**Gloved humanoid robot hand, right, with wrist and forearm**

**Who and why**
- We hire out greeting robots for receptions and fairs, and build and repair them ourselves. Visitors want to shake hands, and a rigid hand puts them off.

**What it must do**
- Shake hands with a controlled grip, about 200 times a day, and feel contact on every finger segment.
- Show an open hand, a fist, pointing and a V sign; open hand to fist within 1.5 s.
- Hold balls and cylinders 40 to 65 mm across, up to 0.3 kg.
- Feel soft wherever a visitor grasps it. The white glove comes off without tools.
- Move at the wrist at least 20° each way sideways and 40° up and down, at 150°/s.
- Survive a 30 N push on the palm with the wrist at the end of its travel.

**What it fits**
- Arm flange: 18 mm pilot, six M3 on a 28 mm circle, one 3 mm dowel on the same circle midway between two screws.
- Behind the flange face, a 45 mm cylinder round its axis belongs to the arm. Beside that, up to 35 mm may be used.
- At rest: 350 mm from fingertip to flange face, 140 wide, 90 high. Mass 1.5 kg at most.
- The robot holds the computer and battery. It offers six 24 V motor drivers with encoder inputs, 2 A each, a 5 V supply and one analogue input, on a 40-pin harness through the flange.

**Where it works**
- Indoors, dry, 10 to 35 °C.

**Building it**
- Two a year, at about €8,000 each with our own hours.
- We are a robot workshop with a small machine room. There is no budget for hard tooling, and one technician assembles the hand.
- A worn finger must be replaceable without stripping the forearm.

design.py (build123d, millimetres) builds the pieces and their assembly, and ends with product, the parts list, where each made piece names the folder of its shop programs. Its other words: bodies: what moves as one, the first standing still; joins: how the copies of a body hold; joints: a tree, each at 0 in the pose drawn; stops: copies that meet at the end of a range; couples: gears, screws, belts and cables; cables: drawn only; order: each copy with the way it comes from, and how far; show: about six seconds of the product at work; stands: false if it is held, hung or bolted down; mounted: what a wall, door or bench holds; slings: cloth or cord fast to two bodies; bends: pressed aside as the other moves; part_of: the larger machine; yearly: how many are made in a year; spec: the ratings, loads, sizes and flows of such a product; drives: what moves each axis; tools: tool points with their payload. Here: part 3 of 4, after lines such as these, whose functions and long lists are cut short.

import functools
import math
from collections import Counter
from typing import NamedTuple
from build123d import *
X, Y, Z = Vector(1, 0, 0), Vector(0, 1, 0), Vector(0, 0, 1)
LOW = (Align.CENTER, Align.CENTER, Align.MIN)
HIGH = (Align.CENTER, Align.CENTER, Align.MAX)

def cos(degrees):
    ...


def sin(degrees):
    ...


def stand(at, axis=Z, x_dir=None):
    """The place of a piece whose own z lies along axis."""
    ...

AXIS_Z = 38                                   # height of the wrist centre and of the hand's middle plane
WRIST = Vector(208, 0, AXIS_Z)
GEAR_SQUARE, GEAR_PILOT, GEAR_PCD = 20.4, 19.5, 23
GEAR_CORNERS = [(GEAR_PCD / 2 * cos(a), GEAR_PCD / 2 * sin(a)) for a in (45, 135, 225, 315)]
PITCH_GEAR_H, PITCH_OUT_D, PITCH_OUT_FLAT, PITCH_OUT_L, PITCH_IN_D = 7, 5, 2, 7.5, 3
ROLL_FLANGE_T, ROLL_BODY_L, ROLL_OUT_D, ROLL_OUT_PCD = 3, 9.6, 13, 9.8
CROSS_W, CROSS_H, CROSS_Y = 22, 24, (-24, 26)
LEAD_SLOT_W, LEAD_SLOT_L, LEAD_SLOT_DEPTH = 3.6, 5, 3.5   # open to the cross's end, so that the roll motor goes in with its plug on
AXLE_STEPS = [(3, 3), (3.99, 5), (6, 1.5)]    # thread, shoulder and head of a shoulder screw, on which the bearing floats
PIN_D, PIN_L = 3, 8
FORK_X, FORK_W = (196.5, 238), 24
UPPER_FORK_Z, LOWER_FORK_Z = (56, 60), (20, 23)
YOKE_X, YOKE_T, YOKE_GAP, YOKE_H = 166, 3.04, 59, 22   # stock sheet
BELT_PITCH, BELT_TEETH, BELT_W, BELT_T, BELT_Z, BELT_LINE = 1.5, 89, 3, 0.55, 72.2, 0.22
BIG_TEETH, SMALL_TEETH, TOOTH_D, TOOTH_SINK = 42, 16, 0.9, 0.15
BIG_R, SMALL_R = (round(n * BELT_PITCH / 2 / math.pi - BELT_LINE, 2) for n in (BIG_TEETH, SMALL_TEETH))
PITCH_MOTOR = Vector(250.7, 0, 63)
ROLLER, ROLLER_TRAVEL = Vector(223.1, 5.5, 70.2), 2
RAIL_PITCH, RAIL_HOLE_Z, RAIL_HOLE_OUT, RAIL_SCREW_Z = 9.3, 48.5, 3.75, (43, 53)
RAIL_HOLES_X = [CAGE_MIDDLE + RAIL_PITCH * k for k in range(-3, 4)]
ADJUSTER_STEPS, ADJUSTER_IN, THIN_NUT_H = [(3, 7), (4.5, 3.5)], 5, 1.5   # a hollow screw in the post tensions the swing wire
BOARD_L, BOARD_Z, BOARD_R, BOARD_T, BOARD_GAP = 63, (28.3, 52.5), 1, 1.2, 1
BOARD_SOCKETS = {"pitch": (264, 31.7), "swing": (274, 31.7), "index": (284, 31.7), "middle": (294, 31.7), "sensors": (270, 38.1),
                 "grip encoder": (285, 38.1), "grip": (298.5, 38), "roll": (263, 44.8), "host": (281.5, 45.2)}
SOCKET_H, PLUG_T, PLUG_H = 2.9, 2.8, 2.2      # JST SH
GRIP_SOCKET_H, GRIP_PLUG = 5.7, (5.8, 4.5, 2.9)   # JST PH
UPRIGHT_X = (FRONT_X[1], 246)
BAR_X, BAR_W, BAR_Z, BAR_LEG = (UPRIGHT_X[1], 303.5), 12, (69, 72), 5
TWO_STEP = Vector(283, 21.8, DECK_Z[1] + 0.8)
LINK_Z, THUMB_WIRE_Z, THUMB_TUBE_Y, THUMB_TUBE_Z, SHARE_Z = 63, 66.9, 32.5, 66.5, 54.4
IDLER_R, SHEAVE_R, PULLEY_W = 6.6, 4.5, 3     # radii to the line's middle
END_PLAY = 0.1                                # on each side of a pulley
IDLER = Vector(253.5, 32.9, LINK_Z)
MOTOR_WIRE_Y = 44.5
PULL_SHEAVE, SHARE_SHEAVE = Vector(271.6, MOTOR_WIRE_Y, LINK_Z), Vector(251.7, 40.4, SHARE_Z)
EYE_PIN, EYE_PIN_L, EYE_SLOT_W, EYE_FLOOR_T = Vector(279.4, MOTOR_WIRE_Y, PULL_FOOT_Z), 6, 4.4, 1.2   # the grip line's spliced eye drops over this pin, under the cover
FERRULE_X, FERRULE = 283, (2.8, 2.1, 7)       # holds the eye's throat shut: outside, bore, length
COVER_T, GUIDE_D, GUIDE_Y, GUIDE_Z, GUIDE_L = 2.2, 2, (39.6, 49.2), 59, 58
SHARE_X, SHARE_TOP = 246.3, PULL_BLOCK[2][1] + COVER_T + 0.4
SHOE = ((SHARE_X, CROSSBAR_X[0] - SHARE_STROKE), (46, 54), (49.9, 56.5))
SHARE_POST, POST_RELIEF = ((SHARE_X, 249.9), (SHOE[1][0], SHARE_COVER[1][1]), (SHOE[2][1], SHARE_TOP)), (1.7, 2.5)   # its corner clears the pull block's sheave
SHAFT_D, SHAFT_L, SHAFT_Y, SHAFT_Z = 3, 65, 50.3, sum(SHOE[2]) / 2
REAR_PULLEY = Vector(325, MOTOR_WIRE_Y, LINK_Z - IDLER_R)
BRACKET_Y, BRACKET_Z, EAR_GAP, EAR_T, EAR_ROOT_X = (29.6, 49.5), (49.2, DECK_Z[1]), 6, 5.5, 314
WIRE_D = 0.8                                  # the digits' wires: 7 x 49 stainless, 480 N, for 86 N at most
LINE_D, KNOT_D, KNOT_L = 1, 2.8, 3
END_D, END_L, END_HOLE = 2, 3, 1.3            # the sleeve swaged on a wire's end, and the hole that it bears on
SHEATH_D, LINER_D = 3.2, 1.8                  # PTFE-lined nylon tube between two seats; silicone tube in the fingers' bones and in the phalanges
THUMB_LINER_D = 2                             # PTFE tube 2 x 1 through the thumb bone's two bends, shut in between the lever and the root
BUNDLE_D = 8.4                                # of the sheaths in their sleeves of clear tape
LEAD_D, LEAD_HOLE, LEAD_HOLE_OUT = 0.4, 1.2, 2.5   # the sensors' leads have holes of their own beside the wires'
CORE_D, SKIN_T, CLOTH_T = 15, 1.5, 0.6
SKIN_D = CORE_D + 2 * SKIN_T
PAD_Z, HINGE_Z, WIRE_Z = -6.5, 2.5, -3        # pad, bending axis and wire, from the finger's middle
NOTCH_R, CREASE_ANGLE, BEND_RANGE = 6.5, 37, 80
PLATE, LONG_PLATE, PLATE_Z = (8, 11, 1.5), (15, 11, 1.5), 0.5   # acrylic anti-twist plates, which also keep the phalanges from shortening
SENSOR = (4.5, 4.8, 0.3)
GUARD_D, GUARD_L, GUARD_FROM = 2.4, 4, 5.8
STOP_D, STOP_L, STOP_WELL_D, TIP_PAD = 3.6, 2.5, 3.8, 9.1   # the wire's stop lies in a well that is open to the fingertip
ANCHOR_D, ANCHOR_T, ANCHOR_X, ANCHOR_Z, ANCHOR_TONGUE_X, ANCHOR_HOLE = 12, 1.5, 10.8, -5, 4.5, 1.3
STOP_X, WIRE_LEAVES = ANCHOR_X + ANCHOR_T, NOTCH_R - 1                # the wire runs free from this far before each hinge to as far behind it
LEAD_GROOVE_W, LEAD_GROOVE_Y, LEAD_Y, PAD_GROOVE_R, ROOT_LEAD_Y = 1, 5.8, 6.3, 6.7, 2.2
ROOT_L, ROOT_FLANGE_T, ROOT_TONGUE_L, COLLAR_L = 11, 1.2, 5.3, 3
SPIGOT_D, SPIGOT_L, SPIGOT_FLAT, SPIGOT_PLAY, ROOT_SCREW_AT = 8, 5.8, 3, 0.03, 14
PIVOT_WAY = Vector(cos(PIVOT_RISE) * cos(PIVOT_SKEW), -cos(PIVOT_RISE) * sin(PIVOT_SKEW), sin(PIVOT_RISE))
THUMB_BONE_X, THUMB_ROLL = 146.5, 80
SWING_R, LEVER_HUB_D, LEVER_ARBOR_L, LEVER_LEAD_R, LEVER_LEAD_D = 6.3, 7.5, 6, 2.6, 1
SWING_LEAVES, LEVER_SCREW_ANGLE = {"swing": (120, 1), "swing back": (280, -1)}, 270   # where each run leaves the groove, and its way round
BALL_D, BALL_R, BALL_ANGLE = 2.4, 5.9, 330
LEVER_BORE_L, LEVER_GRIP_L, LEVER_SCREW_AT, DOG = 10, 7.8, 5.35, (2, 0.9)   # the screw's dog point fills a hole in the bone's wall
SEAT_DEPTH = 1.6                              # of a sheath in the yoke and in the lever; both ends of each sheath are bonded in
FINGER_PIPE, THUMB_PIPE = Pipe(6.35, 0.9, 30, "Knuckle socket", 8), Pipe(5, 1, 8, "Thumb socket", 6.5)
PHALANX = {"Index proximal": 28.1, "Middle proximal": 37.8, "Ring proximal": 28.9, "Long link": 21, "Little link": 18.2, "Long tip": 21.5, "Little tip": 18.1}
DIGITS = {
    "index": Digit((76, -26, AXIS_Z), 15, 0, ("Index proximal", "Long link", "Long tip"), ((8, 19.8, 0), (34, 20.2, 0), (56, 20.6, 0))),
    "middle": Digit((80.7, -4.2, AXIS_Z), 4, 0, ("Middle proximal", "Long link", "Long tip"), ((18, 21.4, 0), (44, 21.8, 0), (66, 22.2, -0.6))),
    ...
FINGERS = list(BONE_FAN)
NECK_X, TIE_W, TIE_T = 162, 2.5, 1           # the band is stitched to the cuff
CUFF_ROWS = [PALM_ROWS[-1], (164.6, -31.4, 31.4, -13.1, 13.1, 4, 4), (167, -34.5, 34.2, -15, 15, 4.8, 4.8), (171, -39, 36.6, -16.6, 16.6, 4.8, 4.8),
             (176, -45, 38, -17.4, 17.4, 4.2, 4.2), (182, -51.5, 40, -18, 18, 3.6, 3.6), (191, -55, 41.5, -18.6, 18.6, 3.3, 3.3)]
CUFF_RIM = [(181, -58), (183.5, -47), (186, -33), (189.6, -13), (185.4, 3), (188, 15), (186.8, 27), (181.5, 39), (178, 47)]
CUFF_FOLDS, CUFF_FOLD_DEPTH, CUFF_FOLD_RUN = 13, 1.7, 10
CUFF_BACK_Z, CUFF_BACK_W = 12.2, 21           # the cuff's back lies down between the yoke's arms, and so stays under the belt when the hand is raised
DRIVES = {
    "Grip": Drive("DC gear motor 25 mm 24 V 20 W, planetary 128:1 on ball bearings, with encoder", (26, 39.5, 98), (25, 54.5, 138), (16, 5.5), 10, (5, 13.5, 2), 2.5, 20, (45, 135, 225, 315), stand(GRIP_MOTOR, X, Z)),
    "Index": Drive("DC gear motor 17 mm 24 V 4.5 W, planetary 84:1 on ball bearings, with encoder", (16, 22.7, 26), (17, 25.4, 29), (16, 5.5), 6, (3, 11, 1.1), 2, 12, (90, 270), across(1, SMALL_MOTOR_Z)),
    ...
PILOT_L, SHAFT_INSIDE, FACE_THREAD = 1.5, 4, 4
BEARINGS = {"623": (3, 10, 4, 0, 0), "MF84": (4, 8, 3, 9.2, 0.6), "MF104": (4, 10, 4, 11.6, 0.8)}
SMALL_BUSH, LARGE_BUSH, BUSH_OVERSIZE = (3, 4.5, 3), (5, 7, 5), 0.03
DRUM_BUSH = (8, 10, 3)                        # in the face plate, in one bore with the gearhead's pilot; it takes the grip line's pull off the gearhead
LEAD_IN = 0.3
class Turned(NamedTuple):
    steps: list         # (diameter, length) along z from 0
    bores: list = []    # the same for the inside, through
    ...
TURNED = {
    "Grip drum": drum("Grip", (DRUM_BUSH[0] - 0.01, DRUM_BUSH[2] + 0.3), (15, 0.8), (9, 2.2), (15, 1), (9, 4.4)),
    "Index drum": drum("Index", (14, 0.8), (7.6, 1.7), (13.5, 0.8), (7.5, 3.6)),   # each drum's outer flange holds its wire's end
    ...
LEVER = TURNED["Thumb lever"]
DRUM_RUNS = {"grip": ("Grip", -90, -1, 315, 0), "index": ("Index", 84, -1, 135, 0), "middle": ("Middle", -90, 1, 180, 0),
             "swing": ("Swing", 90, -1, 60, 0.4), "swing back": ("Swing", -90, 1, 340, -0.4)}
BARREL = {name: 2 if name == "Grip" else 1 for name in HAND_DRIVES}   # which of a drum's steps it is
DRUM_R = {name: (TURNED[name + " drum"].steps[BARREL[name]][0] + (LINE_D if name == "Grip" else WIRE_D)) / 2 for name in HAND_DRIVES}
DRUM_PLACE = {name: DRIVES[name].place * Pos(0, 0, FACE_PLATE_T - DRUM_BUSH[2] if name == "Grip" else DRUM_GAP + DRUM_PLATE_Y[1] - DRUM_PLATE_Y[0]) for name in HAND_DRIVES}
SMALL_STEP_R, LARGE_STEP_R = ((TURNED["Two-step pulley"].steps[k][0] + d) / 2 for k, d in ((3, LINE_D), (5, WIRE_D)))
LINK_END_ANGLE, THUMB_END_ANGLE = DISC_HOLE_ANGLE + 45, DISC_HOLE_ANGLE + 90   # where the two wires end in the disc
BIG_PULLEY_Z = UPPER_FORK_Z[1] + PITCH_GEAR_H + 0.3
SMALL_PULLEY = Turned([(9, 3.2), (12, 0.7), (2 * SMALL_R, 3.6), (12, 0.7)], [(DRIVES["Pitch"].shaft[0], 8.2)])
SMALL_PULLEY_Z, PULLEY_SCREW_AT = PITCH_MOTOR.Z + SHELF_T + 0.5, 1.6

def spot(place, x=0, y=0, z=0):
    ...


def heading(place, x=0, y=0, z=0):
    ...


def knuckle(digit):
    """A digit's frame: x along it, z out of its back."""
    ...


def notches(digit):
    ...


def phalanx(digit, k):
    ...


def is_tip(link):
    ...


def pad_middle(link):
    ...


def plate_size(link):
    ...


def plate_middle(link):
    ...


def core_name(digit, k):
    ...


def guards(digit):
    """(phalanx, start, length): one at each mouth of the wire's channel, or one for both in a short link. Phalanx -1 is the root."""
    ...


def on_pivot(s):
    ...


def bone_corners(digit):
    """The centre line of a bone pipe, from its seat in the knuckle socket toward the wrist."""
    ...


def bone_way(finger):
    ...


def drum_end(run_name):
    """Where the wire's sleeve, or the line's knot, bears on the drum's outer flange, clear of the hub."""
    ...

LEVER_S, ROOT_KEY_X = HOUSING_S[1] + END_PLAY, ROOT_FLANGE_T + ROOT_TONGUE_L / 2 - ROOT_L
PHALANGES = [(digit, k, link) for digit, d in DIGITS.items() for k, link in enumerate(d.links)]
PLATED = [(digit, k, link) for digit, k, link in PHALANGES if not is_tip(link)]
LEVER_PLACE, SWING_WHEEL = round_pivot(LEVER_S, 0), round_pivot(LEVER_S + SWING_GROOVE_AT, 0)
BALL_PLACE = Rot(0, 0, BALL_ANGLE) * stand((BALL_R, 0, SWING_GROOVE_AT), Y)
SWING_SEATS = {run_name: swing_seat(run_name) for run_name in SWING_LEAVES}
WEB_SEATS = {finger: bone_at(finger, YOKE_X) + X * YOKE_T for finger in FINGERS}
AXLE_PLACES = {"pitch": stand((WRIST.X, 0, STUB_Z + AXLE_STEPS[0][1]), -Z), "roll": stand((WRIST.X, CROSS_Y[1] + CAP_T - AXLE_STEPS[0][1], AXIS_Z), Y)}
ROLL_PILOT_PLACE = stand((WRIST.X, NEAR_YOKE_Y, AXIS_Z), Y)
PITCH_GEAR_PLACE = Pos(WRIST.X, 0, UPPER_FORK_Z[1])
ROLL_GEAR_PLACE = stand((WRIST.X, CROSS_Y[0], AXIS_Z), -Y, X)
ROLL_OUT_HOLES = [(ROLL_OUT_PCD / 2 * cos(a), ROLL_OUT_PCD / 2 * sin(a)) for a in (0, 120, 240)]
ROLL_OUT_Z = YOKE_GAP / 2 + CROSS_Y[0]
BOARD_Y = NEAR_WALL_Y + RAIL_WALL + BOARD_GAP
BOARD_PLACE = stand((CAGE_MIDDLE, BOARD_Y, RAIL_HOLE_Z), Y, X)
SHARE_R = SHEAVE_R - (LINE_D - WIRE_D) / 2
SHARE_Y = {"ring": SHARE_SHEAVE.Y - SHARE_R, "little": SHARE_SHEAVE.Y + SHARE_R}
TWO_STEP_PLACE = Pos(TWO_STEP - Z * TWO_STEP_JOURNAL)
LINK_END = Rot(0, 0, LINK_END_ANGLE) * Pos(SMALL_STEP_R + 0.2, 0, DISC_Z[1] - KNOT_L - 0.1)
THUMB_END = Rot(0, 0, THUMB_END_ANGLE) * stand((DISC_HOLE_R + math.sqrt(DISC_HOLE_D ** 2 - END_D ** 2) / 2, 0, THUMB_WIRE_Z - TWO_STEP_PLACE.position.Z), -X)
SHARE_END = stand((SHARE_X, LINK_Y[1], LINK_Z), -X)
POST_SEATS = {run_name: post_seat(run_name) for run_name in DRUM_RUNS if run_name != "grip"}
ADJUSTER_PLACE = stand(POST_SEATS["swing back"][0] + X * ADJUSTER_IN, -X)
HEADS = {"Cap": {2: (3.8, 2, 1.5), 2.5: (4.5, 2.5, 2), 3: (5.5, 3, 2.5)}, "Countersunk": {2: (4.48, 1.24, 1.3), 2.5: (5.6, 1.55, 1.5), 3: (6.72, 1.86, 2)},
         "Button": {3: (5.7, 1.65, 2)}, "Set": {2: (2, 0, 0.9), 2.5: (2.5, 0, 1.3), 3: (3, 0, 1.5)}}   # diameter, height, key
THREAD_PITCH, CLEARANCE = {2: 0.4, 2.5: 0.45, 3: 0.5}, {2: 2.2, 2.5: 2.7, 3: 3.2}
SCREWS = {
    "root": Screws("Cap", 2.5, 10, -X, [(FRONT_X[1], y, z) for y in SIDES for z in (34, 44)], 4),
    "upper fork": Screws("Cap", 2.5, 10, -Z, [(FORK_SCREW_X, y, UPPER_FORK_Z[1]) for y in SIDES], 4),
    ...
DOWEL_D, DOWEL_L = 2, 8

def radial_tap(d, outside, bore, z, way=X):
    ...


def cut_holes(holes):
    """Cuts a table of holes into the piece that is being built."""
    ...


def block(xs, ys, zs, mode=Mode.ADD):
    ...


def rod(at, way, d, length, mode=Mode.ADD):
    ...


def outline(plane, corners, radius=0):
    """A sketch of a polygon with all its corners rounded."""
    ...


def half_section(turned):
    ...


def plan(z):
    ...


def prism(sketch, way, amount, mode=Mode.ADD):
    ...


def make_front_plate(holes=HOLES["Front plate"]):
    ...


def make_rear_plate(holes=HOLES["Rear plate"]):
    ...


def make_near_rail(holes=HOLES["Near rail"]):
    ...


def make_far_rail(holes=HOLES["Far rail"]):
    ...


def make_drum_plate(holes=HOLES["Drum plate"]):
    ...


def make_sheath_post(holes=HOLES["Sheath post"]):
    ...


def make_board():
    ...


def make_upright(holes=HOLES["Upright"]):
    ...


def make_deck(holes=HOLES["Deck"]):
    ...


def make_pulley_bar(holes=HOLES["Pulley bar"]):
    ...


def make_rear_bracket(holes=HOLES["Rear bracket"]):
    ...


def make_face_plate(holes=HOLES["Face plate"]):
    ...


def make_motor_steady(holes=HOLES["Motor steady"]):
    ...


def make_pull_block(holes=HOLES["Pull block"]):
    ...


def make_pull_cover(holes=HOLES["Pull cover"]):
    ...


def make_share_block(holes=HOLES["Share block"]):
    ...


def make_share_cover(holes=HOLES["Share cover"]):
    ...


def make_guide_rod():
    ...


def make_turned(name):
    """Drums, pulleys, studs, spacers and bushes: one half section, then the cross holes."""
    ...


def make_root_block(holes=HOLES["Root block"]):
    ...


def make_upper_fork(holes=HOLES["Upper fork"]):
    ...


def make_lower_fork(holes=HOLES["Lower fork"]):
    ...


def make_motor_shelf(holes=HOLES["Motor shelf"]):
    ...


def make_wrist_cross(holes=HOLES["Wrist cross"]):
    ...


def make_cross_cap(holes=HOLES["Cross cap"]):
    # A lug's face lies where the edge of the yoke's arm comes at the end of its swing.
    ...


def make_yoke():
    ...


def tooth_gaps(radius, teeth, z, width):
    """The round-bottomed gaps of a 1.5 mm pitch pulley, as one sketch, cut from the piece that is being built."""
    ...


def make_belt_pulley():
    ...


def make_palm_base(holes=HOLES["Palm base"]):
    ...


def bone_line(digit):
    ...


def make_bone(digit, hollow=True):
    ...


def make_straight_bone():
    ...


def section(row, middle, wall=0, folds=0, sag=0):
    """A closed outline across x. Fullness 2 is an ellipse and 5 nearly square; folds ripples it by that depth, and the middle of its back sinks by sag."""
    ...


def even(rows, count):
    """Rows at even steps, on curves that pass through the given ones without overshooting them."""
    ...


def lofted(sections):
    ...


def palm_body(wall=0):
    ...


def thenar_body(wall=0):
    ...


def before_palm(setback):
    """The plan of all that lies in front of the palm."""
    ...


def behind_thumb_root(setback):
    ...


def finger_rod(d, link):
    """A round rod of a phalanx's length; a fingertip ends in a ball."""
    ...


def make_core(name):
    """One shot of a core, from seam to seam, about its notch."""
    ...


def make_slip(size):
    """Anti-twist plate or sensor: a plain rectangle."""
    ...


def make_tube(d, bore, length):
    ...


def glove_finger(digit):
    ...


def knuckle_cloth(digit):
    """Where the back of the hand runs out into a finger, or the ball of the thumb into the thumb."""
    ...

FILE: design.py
def make_glove_sleeve(digit, k):
    """The cloth over one joint, from the middle of a phalanx to the middle of the next."""
    stations, links = notches(digit), DIGITS[digit].links
    with BuildPart() as sleeve:
        if k == 0:
            add(knuckle(digit).inverse() * knuckle_cloth(digit))
        add(glove_finger(digit))
        if k:
            split(bisect_by=Plane.YZ.offset((stations[k - 1] + stations[k]) / 2))
        if k < len(links) - 1:
            split(bisect_by=Plane.YZ.offset((stations[k] + stations[k + 1]) / 2), keep=Keep.BOTTOM)
        rod((stations[-2], 0, 0), -X, SKIN_D, stations[-2] + ROOT_L, Mode.SUBTRACT)
        add(Pos(stations[-2], 0, 0) * finger_rod(SKIN_D, links[-1]), mode=Mode.SUBTRACT)
    return sleeve.part


def make_glove_palm():
    with BuildPart() as room:
        add(palm_body(CLOTH_T))
        prism(before_palm(ROOT_L), Z, 2 * AXIS_Z, Mode.SUBTRACT)
    with BuildPart() as glove:
        add(palm_body())
        prism(before_palm(ROOT_L - CLOTH_T), Z, 2 * AXIS_Z, Mode.SUBTRACT)
        for finger in FINGERS:
            rod(spot(knuckle(finger), -ROOT_L), heading(knuckle(finger), x=1), SKIN_D, 2 * CLOTH_T, Mode.SUBTRACT)
        add(room.part, mode=Mode.SUBTRACT)
        rod((THUMB_BONE_X, -25, 34), -Y, THUMB_PIPE.d + 3, 15, Mode.SUBTRACT)                                # opening into the thumb
    return glove.part


def make_glove_thenar():
    k = knuckle("thumb")
    with BuildPart() as room:
        add(thenar_body(CLOTH_T))
        split(bisect_by=behind_thumb_root(ROOT_L))
    with BuildPart() as glove:
        add(thenar_body())
        split(bisect_by=behind_thumb_root(ROOT_L - CLOTH_T))
        rod(spot(k, -ROOT_L), heading(k, x=1), SKIN_D, 2 * CLOTH_T, Mode.SUBTRACT)
        add(room.part, mode=Mode.SUBTRACT)
        add(palm_body(), mode=Mode.SUBTRACT)
    return glove.part


def make_glove_cuff():
    def body(wall):
        flares = [(row, min(max(row[0] - CUFF_ROWS[1][0], 0.001) / CUFF_FOLD_RUN, 1)) for row in even(CUFF_ROWS, 16)]
        return lofted([section(row, AXIS_Z, wall, CUFF_FOLD_DEPTH * flare, (row[4] - CUFF_BACK_Z) * min(2 * flare, 1)) for row, flare in flares])
    with BuildPart() as cuff:
        add(body(0))
        add(body(CLOTH_T), mode=Mode.SUBTRACT)
        with BuildSketch():
            with BuildLine():
                Spline(*CUFF_RIM)
                Polyline(CUFF_RIM[-1], (WRIST.X, CUFF_RIM[-1][1]), (WRIST.X, CUFF_RIM[0][1]), CUFF_RIM[0])
            make_face()
        extrude(amount=2 * AXIS_Z, dir=Z, mode=Mode.SUBTRACT)
    return cuff.part


def make_glove_tie():
    with BuildPart() as tie:
        prism(section(CUFF_ROWS[0], AXIS_Z, -TIE_T), X, TIE_W)
        prism(section(CUFF_ROWS[0], AXIS_Z), X, TIE_W, Mode.SUBTRACT)
    return tie.part


# ------------------------------------------------------------------ bought parts
def make_screw(kind, d, length):
    head_d, head_h, key = HEADS[kind][d]
    head = {"Cap": [(d / 2, 0), (head_d / 2, 0), (head_d / 2, 0.9 * head_h), (0.46 * head_d, head_h)], "Countersunk": [(d / 2, -head_h), (head_d / 2, 0)],
            "Button": [(d / 2, 0), (head_d / 2, 0), (head_d / 2, 0.15 * head_h), (0.456 * head_d, 0.4 * head_h), (0.35 * head_d, 0.76 * head_h), (0.27 * head_d, head_h)],
            "Set": [(d / 2, 0)]}[kind]
    top = head[-1][1]
    with BuildPart() as screw:
        revolve(outline(Plane.XZ, [(0, -length), (0.38 * d, -length), (d / 2, 0.12 * d - length), *head, (0, top)]), Axis.Z)
        with BuildSketch(plan(top)):
            RegularPolygon(key / 2, 6, major_radius=False)
        extrude(amount=-(0.55 * head_h if head_h else 0.39 * length), mode=Mode.SUBTRACT)
    return screw.part


def make_dog_screw():
    screw = SCREWS["lever"]
    with BuildPart() as dog:
        add(make_screw("Set", screw.d, screw.length - DOG[1]))
        rod((0, 0, -screw.length), Z, DOG[0] - 0.02, DOG[1])
    return dog.part


def make_axle_screw():
    axle = Turned(AXLE_STEPS)
    with BuildPart() as screw:
        revolve(half_section(axle), Axis.Z)
        chamfer(screw.edges().sort_by(Axis.Z)[-1], LEAD_IN)
        with BuildSketch(plan(axle.length)):
            RegularPolygon(1, 6, major_radius=False)
        extrude(amount=-1.2, mode=Mode.SUBTRACT)
    return screw.part


def make_nut(height):
    with BuildPart() as nut:
        with BuildSketch():
            RegularPolygon(2.75, 6, major_radius=False)
            Circle(1.5, mode=Mode.SUBTRACT)
        extrude(amount=height)
    return nut.part

def make_dowel(d, length):
    with BuildPart() as pin:
        Cylinder(d / 2, length, align=LOW)
        chamfer(pin.edges().filter_by(GeomType.CIRCLE), d / 10)
    return pin.part


def make_ring(size, outer):
    """One ring of a shielded ball bearing, standing on z = 0; a flange is at the bottom."""
    bore, outside, width, flange, flange_t = BEARINGS[size]
    land = round(bore + 0.32 * (outside - bore), 1)
    if not outer:
        return make_tube(land, bore, width)
    mouth = outside - 0.25 * (outside - bore)
    steps = [(flange, flange_t), (outside, width - flange_t)] if flange else [(outside, width)]
    with BuildPart() as ring:
        revolve(half_section(Turned(steps, [(mouth, 0.3), (land + 0.1, width - 0.6), (mouth, 0.3)])), Axis.Z)
    return ring.part


def make_bush(bore, outside, length):
    return make_tube(outside + BUSH_OVERSIZE, bore + 0.03, length)


def spigot(way, bore, length):
    """A pilot for that bore, with its lead-in."""
    radius = bore / 2 - 0.01
    rod((0, 0, 0), way, 2 * radius, length - LEAD_IN)
    with Locations(stand(way * (length - LEAD_IN), way)):
        Cone(radius, radius - LEAD_IN, LEAD_IN, align=LOW)


def tapped_face(drive):
    with Locations(*drive.holes):
        Cylinder(drive.screw / 2, FACE_THREAD, align=HIGH, mode=Mode.SUBTRACT)
    spigot(Z, drive.pilot, PILOT_L)
    rod((0, 0, -SHAFT_INSIDE), Z, drive.shaft[0] + 0.06, SHAFT_INSIDE + PILOT_L, Mode.SUBTRACT)


def make_gearhead(name):
    drive = DRIVES[name]
    with BuildPart() as gearhead:
        Cylinder(drive.gearhead[0] / 2, drive.gearhead[1], align=HIGH)
        chamfer(gearhead.edges().filter_by(GeomType.CIRCLE), 0.3)
        if name == "Grip":
            rod((0, drive.gearhead[0] / 2, -3), -Y, 2.5, 1, Mode.SUBTRACT)                                   # the pin that locks its front flange
        tapped_face(drive)
    return gearhead.part


def make_motor(name):
    drive = DRIVES[name]
    with BuildPart() as motor:
        rod((0, 0, -drive.length), Z, *drive.encoder)
        rod((0, 0, drive.encoder[1] - drive.length), Z, *drive.motor[:2])
        if not drive.gearhead:
            tapped_face(drive)
    return motor.part


def cut_flat(distance, zs, way=1):
    block((way * distance, way * (distance + 5)), (-5, 5), zs, Mode.SUBTRACT)


def make_shaft(name):
    d, length, flat = DRIVES[name].shaft
    with BuildPart() as shaft:
        rod((0, 0, -SHAFT_INSIDE + 0.1), Z, d - 0.01, length + SHAFT_INSIDE - 0.1)
        chamfer(shaft.edges().sort_by(Axis.Z)[-1], 0.2)
        cut_flat(flat, (PILOT_L, length))
    return shaft.part


def gear_flange(height):
    with BuildSketch() as flange:
        RectangleRounded(GEAR_SQUARE, GEAR_SQUARE, 2)
        with Locations(*GEAR_CORNERS):
            Circle(CLEARANCE[2] / 2, mode=Mode.SUBTRACT)
    extrude(flange.sketch, amount=height)


def make_pitch_gear():
    pilot_l = UPPER_FORK_Z[1] - UPPER_FORK_Z[0]
    with BuildPart() as case:
        gear_flange(PITCH_GEAR_H)
        spigot(-Z, GEAR_PILOT, pilot_l)
        rod((0, 0, -pilot_l), Z, ROLL_OUT_D + 0.06, pilot_l + PITCH_GEAR_H - 1.5, Mode.SUBTRACT)
        Cylinder(PITCH_IN_D / 2 + 0.03, PITCH_GEAR_H, align=LOW, mode=Mode.SUBTRACT)
    return case.part


def make_pitch_output():
    pilot_l = UPPER_FORK_Z[1] - UPPER_FORK_Z[0]
    with BuildPart() as output:
        rod((0, 0, -pilot_l), Z, ROLL_OUT_D, pilot_l + 1.5)
        rod((0, 0, -pilot_l), -Z, PITCH_OUT_D - 0.01, PITCH_OUT_L)
        chamfer(output.edges().sort_by(Axis.Z)[0], 0.2)
        cut_flat(PITCH_OUT_FLAT, (-pilot_l - PITCH_OUT_L, -pilot_l), -1)
    return output.part


def make_pitch_generator():
    top = BIG_PULLEY_Z + TURNED["Belt pulley"].bores[0][1] - UPPER_FORK_Z[1]
    with BuildPart() as generator:
        rod((0, 0, 1.6), Z, ROLL_OUT_D - 1, PITCH_GEAR_H - 3.2)
        rod((0, 0, 1.6), Z, PITCH_IN_D - 0.01, top - 1.6)
        cut_flat(1.1, (PITCH_GEAR_H + 0.3, top), -1)
    return generator.part


def make_roll_gear():
    with BuildPart() as case:
        gear_flange(ROLL_FLANGE_T)
        spigot(-Z, GEAR_PILOT, ROLL_BODY_L)
        rod((0, 0, -ROLL_BODY_L), Z, ROLL_OUT_D + 0.06, ROLL_BODY_L + ROLL_FLANGE_T, Mode.SUBTRACT)
    return case.part


def make_roll_output():
    with BuildPart() as output:
        rod((0, 0, -2), Z, ROLL_OUT_D, ROLL_OUT_Z + 2)
        with Locations(*[(x, y, ROLL_OUT_Z) for x, y in ROLL_OUT_HOLES]):
            Cylinder(1, FACE_THREAD, align=HIGH, mode=Mode.SUBTRACT)
        rod((0, 0, ROLL_OUT_Z), -Z, PIN_D + 0.02, PIN_L - YOKE_T + 0.5, Mode.SUBTRACT)                       # centring bore
    return output.part


def make_roll_generator():
    with BuildPart() as generator:
        rod((0, 0, -8.6), Z, ROLL_OUT_D - 1, 6.5)
        with BuildSketch(plan(-8.6)):                                                                        # a D bore for the motor's shaft
            Circle(DRIVES["Roll"].shaft[0] / 2)
            split(bisect_by=Plane.YZ.offset(DRIVES["Roll"].shaft[2]), keep=Keep.BOTTOM)
        extrude(amount=6.5, mode=Mode.SUBTRACT)
    return generator.part


SMALL_PULLEY_TAP = radial_tap(2, SMALL_PULLEY.steps[0][0], SMALL_PULLEY.bores[0][0], PULLEY_SCREW_AT)


def make_motor_pulley():
    with BuildPart() as pulley:
        revolve(half_section(SMALL_PULLEY), Axis.Z)
        tooth_gaps(SMALL_R, SMALL_TEETH, sum(length for _, length in SMALL_PULLEY.steps[:2]), SMALL_PULLEY.steps[2][1])
        cut_holes([SMALL_PULLEY_TAP])
    return pulley.part


def tangent(centre_a, radius_a, centre_b, radius_b):
    """Where a line leaves one wheel and meets the next. A positive radius is passed anticlockwise."""
    span = centre_b - centre_a
    angle = math.degrees(math.atan2(span.Y, span.X) - math.acos((radius_a - radius_b) / span.length))
    normal = Vector(cos(angle), sin(angle))
    return centre_a + normal * radius_a, centre_b + normal * radius_b


def belt_spans(offset):
    wheels = [(Vector(WRIST.X, 0), BIG_R + offset), (Vector(PITCH_MOTOR.X, 0), SMALL_R + offset), (Vector(ROLLER.X, ROLLER.Y), offset - BEARINGS["623"][1] / 2 - BELT_T)]
    return [tangent(*a, *b) for a, b in zip(wheels, wheels[1:] + wheels[:1])]


def make_belt():
    with BuildPart() as belt:
        with BuildSketch():
            for offset, mode in ((BELT_T, Mode.ADD), (0, Mode.SUBTRACT)):
                spans = belt_spans(offset)
                with BuildLine():
                    for (a, b), (following, _) in zip(spans, spans[1:] + spans[:1]):
                        Line(a, b)
                        TangentArc(b, following, tangent=b - a)
                make_face(mode=mode)
            for a, b in belt_spans(0)[:2]:                                                                   # the teeth of the free spans
                with Locations(*[a + (b - a).normalized() * (BELT_PITCH * k) for k in range(3, int((b - a).length / BELT_PITCH))]):
                    Circle(TOOTH_D / 2)
        extrude(amount=BELT_W)
    return belt.part


def make_adjuster():
    """A hollow screw with a cup for the sheath."""
    (_, thread_l), (cup_d, cup_l) = ADJUSTER_STEPS
    with BuildPart() as adjuster:
        revolve(half_section(Turned(ADJUSTER_STEPS[:1], [(END_HOLE, thread_l)])), Axis.Z)
        with BuildSketch(plan(thread_l)):
            RegularPolygon(cup_d / 2, 6, major_radius=False)
            Circle(END_HOLE / 2, mode=Mode.SUBTRACT)
        extrude(amount=cup_l)
        rod((0, 0, thread_l + cup_l), -Z, SHEATH_D + 0.1, cup_l - 1, Mode.SUBTRACT)
    return adjuster.part


def make_ball():
    with BuildPart() as ball:
        Sphere(BALL_D / 2)
        Cylinder(WIRE_D / 2 + 0.05, BALL_D, mode=Mode.SUBTRACT)
    return ball.part


def make_plug(ways):
    """What shows of a 1 mm pitch plug above its socket, with the rib that keys it."""
    with BuildPart() as plug:
        Box(ways + 1, PLUG_T, PLUG_H, align=LOW)
        block((-ways / 2 + 1, ways / 2 - 1), (PLUG_T / 2, PLUG_T / 2 + 0.4), (0, PLUG_H))
    return plug.part


def make_grip_plug():
    """A 2 mm pitch plug, which fits no other socket."""
    return make_slip(GRIP_PLUG)


def make_cable_tie(length, width):
    """Drawn tight round a bundle of that section, with its head toward x."""
    with BuildPart() as tie:
        with BuildSketch():
            RectangleRounded(length + 1.6, width + 1.6, width / 2 + 0.7)
            with Locations((length / 2 + 1.8, 0)):
                RectangleRounded(4, 4.4, 0.6)
            RectangleRounded(length, width, width / 2 - 0.1, mode=Mode.SUBTRACT)
        extrude(amount=TIE_W / 2, both=True)
    return tie.part


# ------------------------------------------------------------------ wires, sheaths and leads
def run(body, *points, start=None, end=None):
    """Points of a cable on one body, each heading along the circle through it and its neighbours."""
    points = [Vector(p) for p in points]
    legs = [(b - a) / (b - a).length ** 2 for a, b in zip(points, points[1:])]
    ways = [a + b for a, b in zip(legs[:1] + legs, legs + legs[-1:])]
    ways[0], ways[-1] = (ways[0] if start is None else Vector(start)), (ways[-1] if end is None else Vector(end))
    return [(body, point, way.normalized()) for point, way in zip(points, ways)]


def joined(*pieces):
    """One smooth run over several bodies: (body, points, ...), with the headings of its two ends first and last."""
    start, *legs, end = pieces
    bodies = [leg[0] for leg in legs for _ in leg[1:]]
    return [(body, point, way) for body, (_, point, way) in zip(bodies, run(None, *[p for leg in legs for p in leg[1:]], start=start, end=end))]


def backward(way):
    return [(body, point, -heading_) for body, point, heading_ in way[::-1]]


def wrap(body, place, r, start, sweep_):
    """Round a pulley whose axis is the place's z."""
    count, turn = math.ceil(abs(sweep_) / 45), math.copysign(1, sweep_)
    angles = [start + sweep_ * k / count for k in range(count + 1)]
    return [(body, spot(place, r * cos(a), r * sin(a)), heading(place, -sin(a), cos(a)) * turn) for a in angles]


def off_drum(run_name):
    """From its sleeve or knot, through the drum's outer flange and round the barrel, to where the wire leaves it."""
    name, meets, turn, wound, lane = DRUM_RUNS[run_name]
    *before, barrel_l, flange_t = [length for _, length in TURNED[name + " drum"].steps[:BARREL[name] + 2]]
    body = name.lower() + " drum"
    way = wrap(body, DRUM_PLACE[name] * Pos(0, 0, sum(before) + barrel_l / 2 + lane), DRUM_R[name] + 0.05, meets + turn * wound, -turn * wound)
    return from_sleeve(body, DRUM_PLACE[name] * drum_end(run_name), flange_t) + way[1:-1] + [("forearm", *way[-1][1:])]


def from_sleeve(body, end, hole_l):
    return run(body, spot(end, z=END_L - 0.5), spot(end, z=-hole_l))


def knot(body, end):
    return run(body, spot(end, z=KNOT_L - 0.1), spot(end, z=0.1))


def phalanx_body(digit, k):
    return f"{digit} {k + 1}"


def root_body(digit):
    return "thumb base" if digit == "thumb" else "hand"


def through_bone(digit, aside=Vector()):
    """From the wrist end of a bone pipe to its socket."""
    line = bone_line(digit)
    count = 14 if digit == "thumb" else 4
    return [(root_body(digit), line @ (1 - k / count) + aside, -(line % (1 - k / count))) for k in range(count + 1)]


def through_root(digit):
    along = heading(knuckle(digit), x=1)
    return [(root_body(digit), spot(knuckle(digit), x, 0, WIRE_Z), along) for x in (-ROOT_L - SPIGOT_L, -WIRE_LEAVES)]


def through_phalanx(digit, k, stop=ANCHOR_X):
    link = DIGITS[digit].links[k]
    return [(phalanx_body(digit, k), spot(phalanx(digit, k), x, 0, WIRE_Z), heading(knuckle(digit), x=1)) for x in (WIRE_LEAVES, stop if is_tip(link) else PHALANX[link] - WIRE_LEAVES)]


def along_core(digit, k):
    """A lead's way from the root's hole, along the bending axis, and down to the pad of phalanx k."""
    def on(j, point, way):
        place = phalanx(digit, max(j, 0))
        return root_body(digit) if j < 0 else phalanx_body(digit, j), spot(place, *point), heading(place, *way).normalized()

    links, slot, r = DIGITS[digit].links, ROOT_FLANGE_T + LEAD_GROOVE_W / 2 - ROOT_L, PAD_GROOVE_R + LEAD_D
    pad = pad_middle(links[k])
    return ([on(-1, (x, ROOT_LEAD_Y, WIRE_Z), X) for x in (-ROOT_L - SPIGOT_L, slot - 1)]
            + [on(-1, (slot, y, WIRE_Z), Y) for y in (ROOT_LEAD_Y + 1, LEAD_Y - 0.8)] + [on(-1, (slot, LEAD_Y, z), Z) for z in (WIRE_Z + 0.8, HINGE_Z - 0.8)]
            + [on(-1, (x, LEAD_Y, HINGE_Z), X) for x in (slot + 0.8, -NOTCH_R / 2)]
            + [on(j, (x, LEAD_Y, HINGE_Z), X) for j in range(k + 1) for x in (NOTCH_R / 2, pad - 1.5 if j == k else PHALANX[links[j]] - NOTCH_R / 2)]
            + [on(k, (pad, r * cos(a), r * sin(a)), (0, sin(a), -cos(a))) for a in (10, -25, -60)] + [on(k, (pad, SENSOR[1] / 2 + 0.1, PAD_Z + SENSOR[2] / 2), -Y)])


def seated(mouth, way, depth=SEAT_DEPTH):
    """The end of a sheath, from the mouth of its seat to the floor."""
    return Vector(mouth), Vector(mouth) + way * depth


def beside(path, across_, up):
    """The points of one sheath in a bundle that follows path."""
    return [spot(stand(point, way, Z.cross(way)), across_, up) for _, point, way in run(None, *path)]


# No sheath bends tighter than about three diameters. The loops are the slack for the wrist's range
# The near bundle is two by two: the swing wire's two sheaths outside
NEAR_LOOP = [(219.4, -44.2, 12.6), (215, -52.8, 17), (204.3, -59, 28.4), (192.7, -55.3, 34.4)]
NEAR_LOOP_BODIES = ("forearm", "forearm", "cross", "cross")
FAR_LOOP = [(223.4, 29, 68.7), (218.3, 24.3, 71.1), (209.7, 19.8, 71.5), (200.3, 15.8, 70.5)]
LANE = SHEATH_D / 2 + 0.1


def near_loop(run_name, across_, up):
    """From a sheath's seat in the post or the adjuster, round the wrist to the cuff."""
    mouth, way = POST_SEATS[run_name]
    if run_name == "swing back":
        mouth = spot(ADJUSTER_PLACE, z=sum(length for _, length in ADJUSTER_STEPS))
    return [way, ("forearm", *seated(mouth, -way, 1.9)[::-1]), *zip(NEAR_LOOP_BODIES, beside(NEAR_LOOP, across_ * LANE, up * LANE))]


def onto_yoke(run_name, *points):
    mouth, way = SWING_SEATS[run_name]
    return ("hand", *points, *seated(mouth, -way)), -way


def far_loop(y, z, across_, up):
    """From a sheath's seat in the upright, through the sleeve over the wrist."""
    return "forearm", *seated((UPRIGHT_X[0], y, z), X, 1.9)[::-1], *beside(FAR_LOOP, across_, up)


THUMB_GUARD = [Vector(x, THUMB_TUBE_Y, THUMB_TUBE_Z) for x in (266, UPRIGHT_X[1] + 0.1)]
SHEATHS = {
    "index": joined(*near_loop("index", -1, 1), ("hand", (187.8, -45.1, 40.4), (185.9, -30.3, 40.6), (185.4, -19.9, 38.5), (179.2, -10.1, 36.3), *seated(WEB_SEATS["index"], -X)), -X),
    "middle": joined(*near_loop("middle", -1, -1), ("hand", (188.5, -46.4, 36.5), (188.2, -30.3, 38.1), (189.8, -14, 36.1), (181.8, -1.7, 35.3), *seated(WEB_SEATS["middle"], -X)), -X),
    "swing": joined(*near_loop("swing", 1, 1), *onto_yoke("swing", (182.8, -46.3, 33.4))),
    "swing back": joined(*near_loop("swing back", 1, -1), *onto_yoke("swing back", (183.4, -48.2, 29.7))),
    "ring": joined(-X, far_loop(SHARE_Y["ring"], SHARE_Z, 0, -1.9), ("hand", (192.9, 1.8, 60.3), (189.1, 6.7, 37.3), (186.1, 9.4, 35.1), *seated(WEB_SEATS["ring"], -X)), -X),
    "little": joined(-X, far_loop(SHARE_Y["little"], SHARE_Z, -LANE, 1), ("hand", (189.8, 6.4, 63.6), (186.1, 12.3, 38.2), (178.5, 21, 35), *seated(WEB_SEATS["little"], -X)), -X),
    "thumb": joined(-X, far_loop(THUMB_TUBE_Y, THUMB_TUBE_Z, LANE, 1), ("forearm", (194.2, 5, 67.8), (193.3, -13, 66.5)),
                    ("hand", (192, -36.1, 72.4), (190.3, -47.5, 65.2), (188.4, -48.2, 52.9), (190.4, -42.2, 45.8), (190.6, -33.6, 43.8), (187.3, -27.6, 43.5),
                     *seated(on_pivot(LEVER_S + LEVER.length), -PIVOT_WAY)), -PIVOT_WAY),
}


def tendon(digit):
    return SHEATHS[digit] + through_bone(digit) + through_root(digit) + [point for k in range(len(DIGITS[digit].links)) for point in through_phalanx(digit, k, STOP_X + STOP_L)]


def grip_line():
    """Off the drum, over the rear pulley and through the ferrule, round the pin in the pull block and back."""
    eye = EYE_PIN + Z * (EYE_FLOOR_T + LINE_D / 2)
    legs = [run("pull block", *[Vector(x, eye.Y + side_ * LINE_D / 2, LINK_Z) for x in (FERRULE_X + FERRULE[2] + 1, FERRULE_X)]) for side_ in (1, -1)]
    return (off_drum("grip") + wrap("forearm", stand(REAR_PULLEY, -Y, X), IDLER_R + 0.05, 0, 90)
            + legs[0] + wrap("pull block", Pos(eye), (DOWEL_D + LINE_D) / 2 + 0.05, 70, 220) + backward(legs[1]))


def link_line():
    small_step = Vector(TWO_STEP.X, TWO_STEP.Y, LINK_Z)
    spokes = [tangent(IDLER, -IDLER_R, PULL_SHEAVE, SHEAVE_R)[0] - IDLER, tangent(IDLER, IDLER_R, small_step, SMALL_STEP_R)[0] - IDLER]
    meets, leaves = (math.degrees(math.atan2(spoke.Y, spoke.X)) % 360 for spoke in spokes)
    step = wrap("two-step pulley", Pos(small_step), SMALL_STEP_R + 0.05, leaves, (LINK_END_ANGLE - leaves) % 360)
    return (from_sleeve("share block", SHARE_END, SHARE_POST[0][1] - SHARE_X) + wrap("pull block", Pos(PULL_SHEAVE), SHEAVE_R + 0.05, 90, meets - 270)
            + wrap("forearm", Pos(IDLER), IDLER_R + 0.05, meets, leaves - meets) + [("forearm", *point[1:]) for point in step[:3]] + step[3:-1]
            + backward(from_sleeve("two-step pulley", TWO_STEP_PLACE * LINK_END, 1.4)))


def thumb_wire():
    start = THUMB_END_ANGLE + 8
    disc = wrap("two-step pulley", Pos(TWO_STEP.X, TWO_STEP.Y, THUMB_WIRE_Z), LARGE_STEP_R + 0.05, start, (100 - start) % 360)
    return (from_sleeve("two-step pulley", TWO_STEP_PLACE * THUMB_END, 2.5) + disc[:-2] + [("forearm", *point[1:]) for point in disc[-2:]]
            + run("forearm", *THUMB_GUARD) + tendon("thumb"))


def round_lever():
    """Round the lever's groove from one sheath to the other, through the ball."""
    enters, leaves = (angle for angle, _ in SWING_LEAVES.values())
    before, after = (wrap("thumb base", SWING_WHEEL, SWING_R + 0.05, start, -((start - end) % 360)) for start, end in ((enters, BALL_ANGLE + 30), (BALL_ANGLE - 30, leaves)))
    ball = run("thumb base", *[spot(LEVER_PLACE * BALL_PLACE, z=z) for z in (BALL_D / 2, -BALL_D / 2)])
    return [("hand", *before[0][1:]), *before[1:], *ball, *after[:-1], ("hand", *after[-1][1:])]


LINES = [grip_line(), link_line()]
KNOTS = [knot("grip drum", DRUM_PLACE["Grip"] * drum_end("grip")), knot("share block", SHARE_END), knot("two-step pulley", TWO_STEP_PLACE * LINK_END)]
# A wire is threaded from the fingertip. With its finger curled it stands out of the stop's well, where it is crimped, or cropped and crimped again when it has bedded in.
# The sheaths' bends take a quarter to a third of a finger's pull and half of the thumb's.
WIRES = [
    thumb_wire(),
    backward(tendon("ring")) + wrap("share block", Pos(SHARE_SHEAVE), SHARE_R + 0.05, -90, 180) + tendon("little"),
    off_drum("index") + tendon("index"),
    off_drum("middle") + tendon("middle"),
    off_drum("swing") + SHEATHS["swing"] + round_lever() + backward(off_drum("swing back") + SHEATHS["swing back"]),
]


def plug_place(name):
    x, z = BOARD_SOCKETS[name]
    return stand((x, BOARD_Y + BOARD_T + (GRIP_SOCKET_H if name == "grip" else SOCKET_H), z), Y, X)


def socket(name, shift=0):
    return spot(plug_place(name), shift, 0, GRIP_PLUG[2] if name == "grip" else PLUG_H)


MOTOR_SOCKETS = [name for name in BOARD_SOCKETS if name not in ("sensors", "host", "grip")]


def encoder_side(name, x, y):
    drive = DRIVES[name]
    return spot(drive.place, x, y, drive.encoder[1] / 2 - drive.length)


def ribbon(name, middle):
    """Six cores from the top of an encoder, over the motors, to their socket; the first is red."""
    radius, cores = DRIVES[name].encoder[0] / 2, [(k - 2.5) * 1.2 for k in range(6)]
    return [("red rubber" if core == cores[0] else "light grey plastic",
             run("forearm", encoder_side(name, core, math.sqrt(radius ** 2 - core ** 2) + 0.4), encoder_side(name, core, radius + 2.3) - Y * 4,
                 (middle + core, 15, 30), (middle + core, -2, 31), socket(name.lower(), core / 1.2), start=(0, -1, 1), end=-Y)) for core in cores]


def grip_lead(socket_name, lane, shift=0):
    """From the rear of the grip motor, along the underside of the far rail, and across behind the index motor."""
    start = encoder_side("Grip", -DRIVES["Grip"].encoder[0] / 2 - 0.6, lane)
    return run("forearm", start, (234, 33 - lane, 20.5), (241, 25 - lane, 21), (246, 20 - lane, 28.5), (256, 19 - lane, 31.3), (294, 19 - lane, 31.3),
               (300.5 - lane, 12, 33), (300 - lane, 4, 36), socket(socket_name, shift) + Y * 3, socket(socket_name, shift), start=-Z, end=-Y)


def sensor_lead(digit, k):
    """A twin lead from the plug, through the sleeve, its own holes and the bone, to one sensor."""
    if digit == "thumb":
        outside, mouth, inside = (spot(LEVER_PLACE, 0, r, z) for r, z in ((LEVER_LEAD_R + 0.6, LEVER.length + 2), (LEVER_LEAD_R, LEVER.length), (LEVER_LEAD_R - 0.3, LEVER_BORE_L)))
        way_in = joined(-Y, ("hand", SLEEVE_END, SLEEVE_END + (1.5, -1, 2), (173.5, 6, 39), (177, -5, 45), (182.5, -18, 47)), ("thumb base", outside, mouth, inside), -PIVOT_WAY)
        bone = through_bone(digit, Z * (THUMB_LINER_D + LEAD_D) / 2)
    else:
        mouth = WEB_SEATS[digit] - Z * LEAD_HOLE_OUT
        way_in = run("hand", SLEEVE_END, SLEEVE_END + (1.5, 1, 1.5), (mouth.X + 4, (SLEEVE_END.Y + mouth.Y) / 2, 32), mouth + X * 1.5, mouth - X * YOKE_T, start=Y, end=-X)
        bone = through_bone(digit, Z * -1.7)
    return backward(SENSOR_SLEEVE)[:-1] + way_in + bone[:-1] + along_core(digit, k)


SLEEVE_END = Vector(YOKE_X + YOKE_T + 1.6, 9, 29.5)   # the splice is bonded to the yoke's web, so that the wrist does not tug at the leads
UNDER_FRONT_PLATE = [(233, -19, 22), (240, -17, 19.8), (244.7, -12, 23), (247, -8, 29)]
SENSOR_SLEEVE = joined(-Y, ("hand", SLEEVE_END, (174, 2.5, 29), (181, -1, 27.5), (187, -3, 25), (193, -7, 19)), ("forearm", (199, -13, 8), (211, -18, 3.5), (223, -20, 11), *UNDER_FRONT_PLATE, (256, -3, 30), (267, -3, 35), socket("sensors")), -Y)
# The roll motor's lead is bonded to the end of the cross's back and to the root block's side, clear of the pitch stop.
# Between the two its slack lies over the stop, under the upper fork
ROLL_LEAD_X, ROLL_LEAD_Y = WRIST.X + CROSS_W / 2 + 1.2, CROSS_Y[1] - LEAD_SLOT_L / 2
ROLL_LEAD_RISE = [(WRIST.X, AXIS_Z - 9), (WRIST.X, AXIS_Z - CROSS_H / 2), (211.5, 22), (217, 22), (ROLL_LEAD_X, AXIS_Z - CROSS_H / 2), (ROLL_LEAD_X, 43)]
ROLL_LEAD = joined(-Z, ("cross", *[(x, ROLL_LEAD_Y, z) for x, z in ROLL_LEAD_RISE], (220.5, 21.5, 49.5), (218.5, 17.5, 52.5), (217, 8.5, 52.5)),
                   ("forearm", (223.3, -10, 52.5), (224.5, -17, 53), (230.5, -22, 49), (233.5, -19.5, 43.5), (230.5, -FORK_W / 2 - 1.2, 32.5), (232, -17, 23),
                    *beside(UNDER_FRONT_PLATE, 0, 0.6)[1:], (256.5, -5, 29.6), (263, -2, 37), socket("roll")), -Y)
# Supply, all from the host over its 40-pin socket J1 on the board; the host's stop switch cuts the motor drivers' supply.
# The host's harness comes through the flange's bore with its plug end on, and is clipped to the far rail's last tapped hole.
#   24 V: six PWM drivers in the host, each limited to the peak torque of its drive: grip motor 1.2 A (1.8 A peak, fused on the board), the others 0.3 to 0.5 A (1 A at most).
#   5 V, 0.15 A: six encoders, the multiplexer U1 and the amplifier U2.
#   Index and swing motors and encoders: the two grey ribbons of AWG 28. Middle, pitch and roll: a six-core lead each. All six-way plugs are pinned alike.
#   Grip motor: the red and black pair of AWG 24 on a two-way plug of its own; its encoder: a grey lead. No axis has a brake.
#   14 force sensors: a twin lead each. Their returns are spliced to one core at the yoke, and 15 cores go in one black sleeve, which hangs in a bight
#   under the wrist, to U1; U2 gives the host one analogue signal.
# The encoders count from power-on. At a low current the host runs the wrist sideways and palmward to its stops and the thumb against the palm,
# and winds each finger's drum in until its wire draws taut.
LEADS = [
    *[(0.8, finish, way) for name, middle in (("Swing", 272.5), ("Index", 280)) for finish, way in ribbon(name, middle)],
    (1.2, "red rubber", grip_lead("grip", 1.5, -1)), (1.2, "black rubber", grip_lead("grip", 0, 1)), (1.8, "light grey plastic", grip_lead("grip encoder", -1.8)),
    (2, "light grey plastic", run("forearm", encoder_side("Middle", 10, 0), (292, 44, 14), (301, 34, 19), (303.5, 20, 25), (302, 6, 30), socket("middle") + Y * 4, socket("middle"), start=X, end=-Y)),
    (2, "light grey plastic", run("forearm", encoder_side("Pitch", 9, 0), (264, -3, 33.5), socket("pitch"), start=X, end=-Y)),
    (2, "black rubber", ROLL_LEAD),
    (2.4, "black rubber", SENSOR_SLEEVE), (3.2, "black rubber", SENSOR_SLEEVE[:2]),
    *[(LEAD_D, "copper", sensor_lead(digit, k)) for digit, k, _ in PHALANGES],
]
# The liner is cut away in each notch, where the wire's way shortens as the finger closes.
LINERS = [through_bone(finger) + through_root(finger) for finger in FINGERS] + [through_root("thumb")] + [through_phalanx(digit, k) for digit, k, _ in PHALANGES]
THUMB_LINER = [("thumb base", on_pivot(LEVER_S + LEVER_BORE_L), -PIVOT_WAY)] + through_bone("thumb") + through_root("thumb")[:1]
MILKY = "#e4e6ee plastic"
NEAR_BUNDLE = [(body, point, way) for body, (_, point, way) in zip(NEAR_LOOP_BODIES, run(None, *NEAR_LOOP))]
# Two ties hold the upper pair of sheaths at the post, one the swing wire's pair at the cuff, and one the whole bundle: place, way and side of the head.
TIES = [((235.6, -30.4, 23), (-9, -2.5, -4.2), (0, 1, 6)), ((230.4, -32.6, 19.7), (-8, -4.6, -5.4), (0, 1, 3)), ((183.1, -47.2, 31.5), (-6, 7, 0), Z), (*NEAR_BUNDLE[3][1:], Y - Z)]
TIE_PLACES = [stand(point, way, Vector(way).cross(Vector(head)).cross(Vector(way))) for point, way, head in TIES]
CABLES = ([(LINE_D, "light grey plastic", way) for way in LINES] + [(KNOT_D, "light grey plastic", way) for way in KNOTS]
          + [(WIRE_D, "steel", way) for way in WIRES] + [(SHEATH_D, MILKY, way) for way in SHEATHS.values()]
          + [(BUNDLE_D, MILKY, run("forearm", *FAR_LOOP)), (BUNDLE_D, MILKY, NEAR_BUNDLE[:3]), (2.6, MILKY, run("forearm", *THUMB_GUARD))]
          + [(LINER_D, "clear", way) for way in LINERS] + LEADS + [(THUMB_LINER_D, MILKY, THUMB_LINER)])


# ------------------------------------------------------------------ the assembly
def screws(kind, d, length):
    screw = make_screw(kind, d, length)
    return [stand(p, -s.way) * screw for s in SCREWS.values() if s[:3] == (kind, d, length) for p in s.spots]


def on_links(link, shape):
    return [phalanx(digit, k) * shape for digit, k, name in PHALANGES if name == link]


def cores(name):
    core = make_core(name)
    return [phalanx(digit, k) * core for digit, k, _ in PHALANGES if core_name(digit, k) == name]


def plates(size):
    return placed(make_slip(size), [phalanx(digit, k) * Pos(plate_middle(link), 0, PLATE_Z) for digit, k, link in PLATED if plate_size(link) == size])


def placed(shape, places):
    return [place * shape for place in places]


GUARDS = [(digit, *guard) for digit in DIGITS for guard in guards(digit)]
LONG_GUARD_L = max(length for *_, length in GUARDS)
LYING = Rot(0, 90, 0)
GUARD_PLACES = {size: [knuckle(digit) * Pos(x, 0, WIRE_Z) * LYING for digit, _, x, length in GUARDS if length == size] for size in (GUARD_L, LONG_GUARD_L)}
TIPS = [phalanx(digit, k) for digit, k, link in PHALANGES if is_tip(link)]
IDLER_PLACE = Pos(IDLER - Z * PULLEY_W / 2)
SHOE_BUSH_PLACES = [stand((x, SHAFT_Y, SHAFT_Z), way) for x, way in zip(SHOE[0], (X, -X))]
SHEAVE_PLACES = [Pos(centre - Z * PULLEY_W / 2) for centre in (PULL_SHEAVE, SHARE_SHEAVE)]
END_PLACES = {**{run_name: DRUM_PLACE[name] * drum_end(run_name) for run_name, (name, *_) in DRUM_RUNS.items() if name != "Grip"}, "thumb": TWO_STEP_PLACE * THUMB_END}
WRIST_BEARING_PLACES = [stand((WRIST.X, 0, LOWER_FORK_Z[1] + BEARINGS["MF104"][4]), -Z), stand((WRIST.X, YOKE_GAP / 2 + YOKE_T + BEARINGS["MF104"][4], AXIS_Z), -Y)]
JOURNAL_PLACE, LOWER_JOURNAL_PLACE = stand((TWO_STEP.X, TWO_STEP.Y, BAR_Z[1] + BEARINGS["MF84"][4]), -Z), stand(TWO_STEP, -Z)

THIN_NUT_PLACES = [stand((ROLLER.X, ROLLER.Y, UPPER_FORK_Z[0]), -Z, Y), stand(POST_SEATS["swing back"][0], -X, Z)]
STUD_PLACES = [stand(centre + Z * (PULLEY_W / 2 + END_PLAY + TURNED["Stud"].steps[0][1]), -Z) for centre in (IDLER, SHARE_SHEAVE)]

if __name__ == "__main__":
    assembly = Compound(children=[
        Location() * make_front_plate(),  # Front plate-1
        Location() * make_rear_plate(),  # Rear plate-1
        Location() * make_near_rail(),  # Near rail-1
        Location() * make_far_rail(),  # Far rail-1
        Location() * make_drum_plate(),  # Drum plate-1
        Location() * make_sheath_post(),  # Sheath post-1
        BOARD_PLACE * make_board(),  # Board-1
        *placed(make_tube(6, 3.2, BOARD_GAP), [stand((x, BOARD_Y, RAIL_HOLE_Z), -Y) for x in RAIL_HOLES_X[::6]]),  # Board spacer
        *placed(make_plug(6), [plug_place(name) for name in MOTOR_SOCKETS]),  # Motor plug
        plug_place("grip") * make_grip_plug(),  # Grip plug-1
        plug_place("sensors") * make_plug(15),  # Sensor plug-1
        Location() * make_upright(),  # Upright-1
        Location() * make_deck(),  # Deck-1
        Location() * make_pulley_bar(),  # Pulley bar-1
        Location() * make_rear_bracket(),  # Rear bracket-1
        Location() * make_face_plate(),  # Face plate-1
        Location() * make_motor_steady(),  # Motor steady-1
        Location() * make_pull_block(),  # Pull block-1
        Location() * make_pull_cover(),  # Pull cover-1
        Location() * make_share_block(),  # Share block-1
        Location() * make_share_cover(),  # Share cover-1
        *placed(make_guide_rod(), [stand((UPRIGHT_X[0], y, GUIDE_Z), X) for y in GUIDE_Y]),  # Guide rod
        stand((UPRIGHT_X[0], SHAFT_Y, SHAFT_Z), X) * make_dowel(SHAFT_D, SHAFT_L),  # Shoe shaft-1
        TWO_STEP_PLACE * make_turned("Two-step pulley"),  # Two-step pulley-1
        IDLER_PLACE * make_turned("Return idler"),  # Return idler-1
        stand(REAR_PULLEY - Y * TURNED["Rear pulley"].length / 2, Y) * make_turned("Rear pulley"),  # Rear pulley-1
        *placed(make_bush(*SMALL_BUSH), [IDLER_PLACE, *SHEAVE_PLACES, *SHOE_BUSH_PLACES]),  # Small bush
        stand(REAR_PULLEY - Y * LARGE_BUSH[2] / 2, Y) * make_bush(*LARGE_BUSH),  # Large bush-1
        DRUM_PLACE["Grip"] * make_bush(*DRUM_BUSH),  # Drum bush-1
        *placed(make_turned("Sheave"), SHEAVE_PLACES),  # Sheave
        STUD_PLACES[0] * make_turned("Stud"),  # Stud-1
        STUD_PLACES[1] * make_turned("Share stud"),  # Share stud-1
        stand(REAR_PULLEY - Y * EAR_GAP / 2, Y) * make_turned("Pulley sleeve"),  # Pulley sleeve-1
        *placed(make_tube(END_D, END_HOLE, END_L), END_PLACES.values()),  # End sleeve
        stand((FERRULE_X, MOTOR_WIRE_Y, LINK_Z), X) * make_tube(*FERRULE),  # Ferrule-1
        Pos(EYE_PIN) * make_dowel(DOWEL_D, EYE_PIN_L),  # Eye pin-1
        ADJUSTER_PLACE * make_adjuster(),  # Adjuster-1
        DRUM_PLACE["Grip"] * make_turned("Grip drum"),  # Grip drum-1
        DRUM_PLACE["Index"] * make_turned("Index drum"),  # Index drum-1
        DRUM_PLACE["Middle"] * make_turned("Middle drum"),  # Middle drum-1
        DRUM_PLACE["Swing"] * make_turned("Swing drum"),  # Swing drum-1
        DRIVES["Grip"].place * make_gearhead("Grip"),  # Grip gearhead-1
        DRIVES["Grip"].place * make_motor("Grip"),  # Grip motor-1
        DRIVES["Grip"].place * make_shaft("Grip"),  # Grip shaft-1
        DRIVES["Index"].place * make_gearhead("Index"),  # Index gearhead-1
        DRIVES["Index"].place * make_motor("Index"),  # Index motor-1
        DRIVES["Index"].place * make_shaft("Index"),  # Index shaft-1
        DRIVES["Middle"].place * make_gearhead("Middle"),  # Middle gearhead-1
        DRIVES["Middle"].place * make_motor("Middle"),  # Middle motor-1
        DRIVES["Middle"].place * make_shaft("Middle"),  # Middle shaft-1
        DRIVES["Swing"].place * make_gearhead("Swing"),  # Swing gearhead-1
        DRIVES["Swing"].place * make_motor("Swing"),  # Swing motor-1
        DRIVES["Swing"].place * make_shaft("Swing"),  # Swing shaft-1
        DRIVES["Pitch"].place * make_motor("Pitch"),  # Pitch motor-1
        DRIVES["Pitch"].place * make_shaft("Pitch"),  # Pitch shaft-1
        DRIVES["Roll"].place * make_motor("Roll"),  # Roll motor-1
        DRIVES["Roll"].place * make_shaft("Roll"),  # Roll shaft-1
        Location() * make_root_block(),  # Root block-1
        Location() * make_upper_fork(),  # Upper fork-1
        Location() * make_lower_fork(),  # Lower fork-1
        Location() * make_motor_shelf(),  # Motor shelf-1
        Location() * make_wrist_cross(),  # Wrist cross-1
        Location() * make_cross_cap(),  # Cross cap-1
        Location() * make_yoke(),  # Yoke-1
        PITCH_GEAR_PLACE * make_pitch_gear(),  # Pitch gear-1
        PITCH_GEAR_PLACE * make_pitch_output(),  # Pitch output-1
        PITCH_GEAR_PLACE * make_pitch_generator(),  # Pitch generator-1
        ROLL_GEAR_PLACE * make_roll_gear(),  # Roll gear-1
        ROLL_GEAR_PLACE * make_roll_output(),  # Roll output-1
        ROLL_GEAR_PLACE * make_roll_generator(),  # Roll generator-1
        stand((WRIST.X, 0, BIG_PULLEY_Z), Z, -X) * make_belt_pulley(),  # Belt pulley-1
        Pos(PITCH_MOTOR.X, 0, SMALL_PULLEY_Z) * make_motor_pulley(),  # Motor pulley-1
        Pos(0, 0, BELT_Z - BELT_W / 2) * make_belt(),  # Belt-1
        Pos(ROLLER.X, ROLLER.Y, UPPER_FORK_Z[1]) * make_turned("Roller spacer"),  # Roller spacer-1
        Pos(ROLLER) * make_ring("623", False),  # Roller inner ring-1
        Pos(ROLLER) * make_ring("623", True),  # Roller outer ring-1
        *placed(make_ring("MF104", False), WRIST_BEARING_PLACES),  # Wrist inner ring
        *placed(make_ring("MF104", True), WRIST_BEARING_PLACES),  # Wrist outer ring
        *placed(make_axle_screw(), AXLE_PLACES.values()),  # Axle screw
        ROLL_PILOT_PLACE * make_dowel(PIN_D, PIN_L),  # Pilot pin-1
        JOURNAL_PLACE * make_ring("MF84", False),  # Journal inner ring-1
        JOURNAL_PLACE * make_ring("MF84", True),  # Journal outer ring-1
        LOWER_JOURNAL_PLACE * make_ring("MF104", False),  # Lower journal inner ring-1
        LOWER_JOURNAL_PLACE * make_ring("MF104", True),  # Lower journal outer ring-1
        Location() * make_palm_base(),  # Palm base-1
        Location() * make_bone("index"),  # Index bone-1
        stand(bone_corners("middle")[0], bone_way("middle")) * make_straight_bone(),  # Middle bone-1
        Location() * make_bone("ring"),  # Ring bone-1
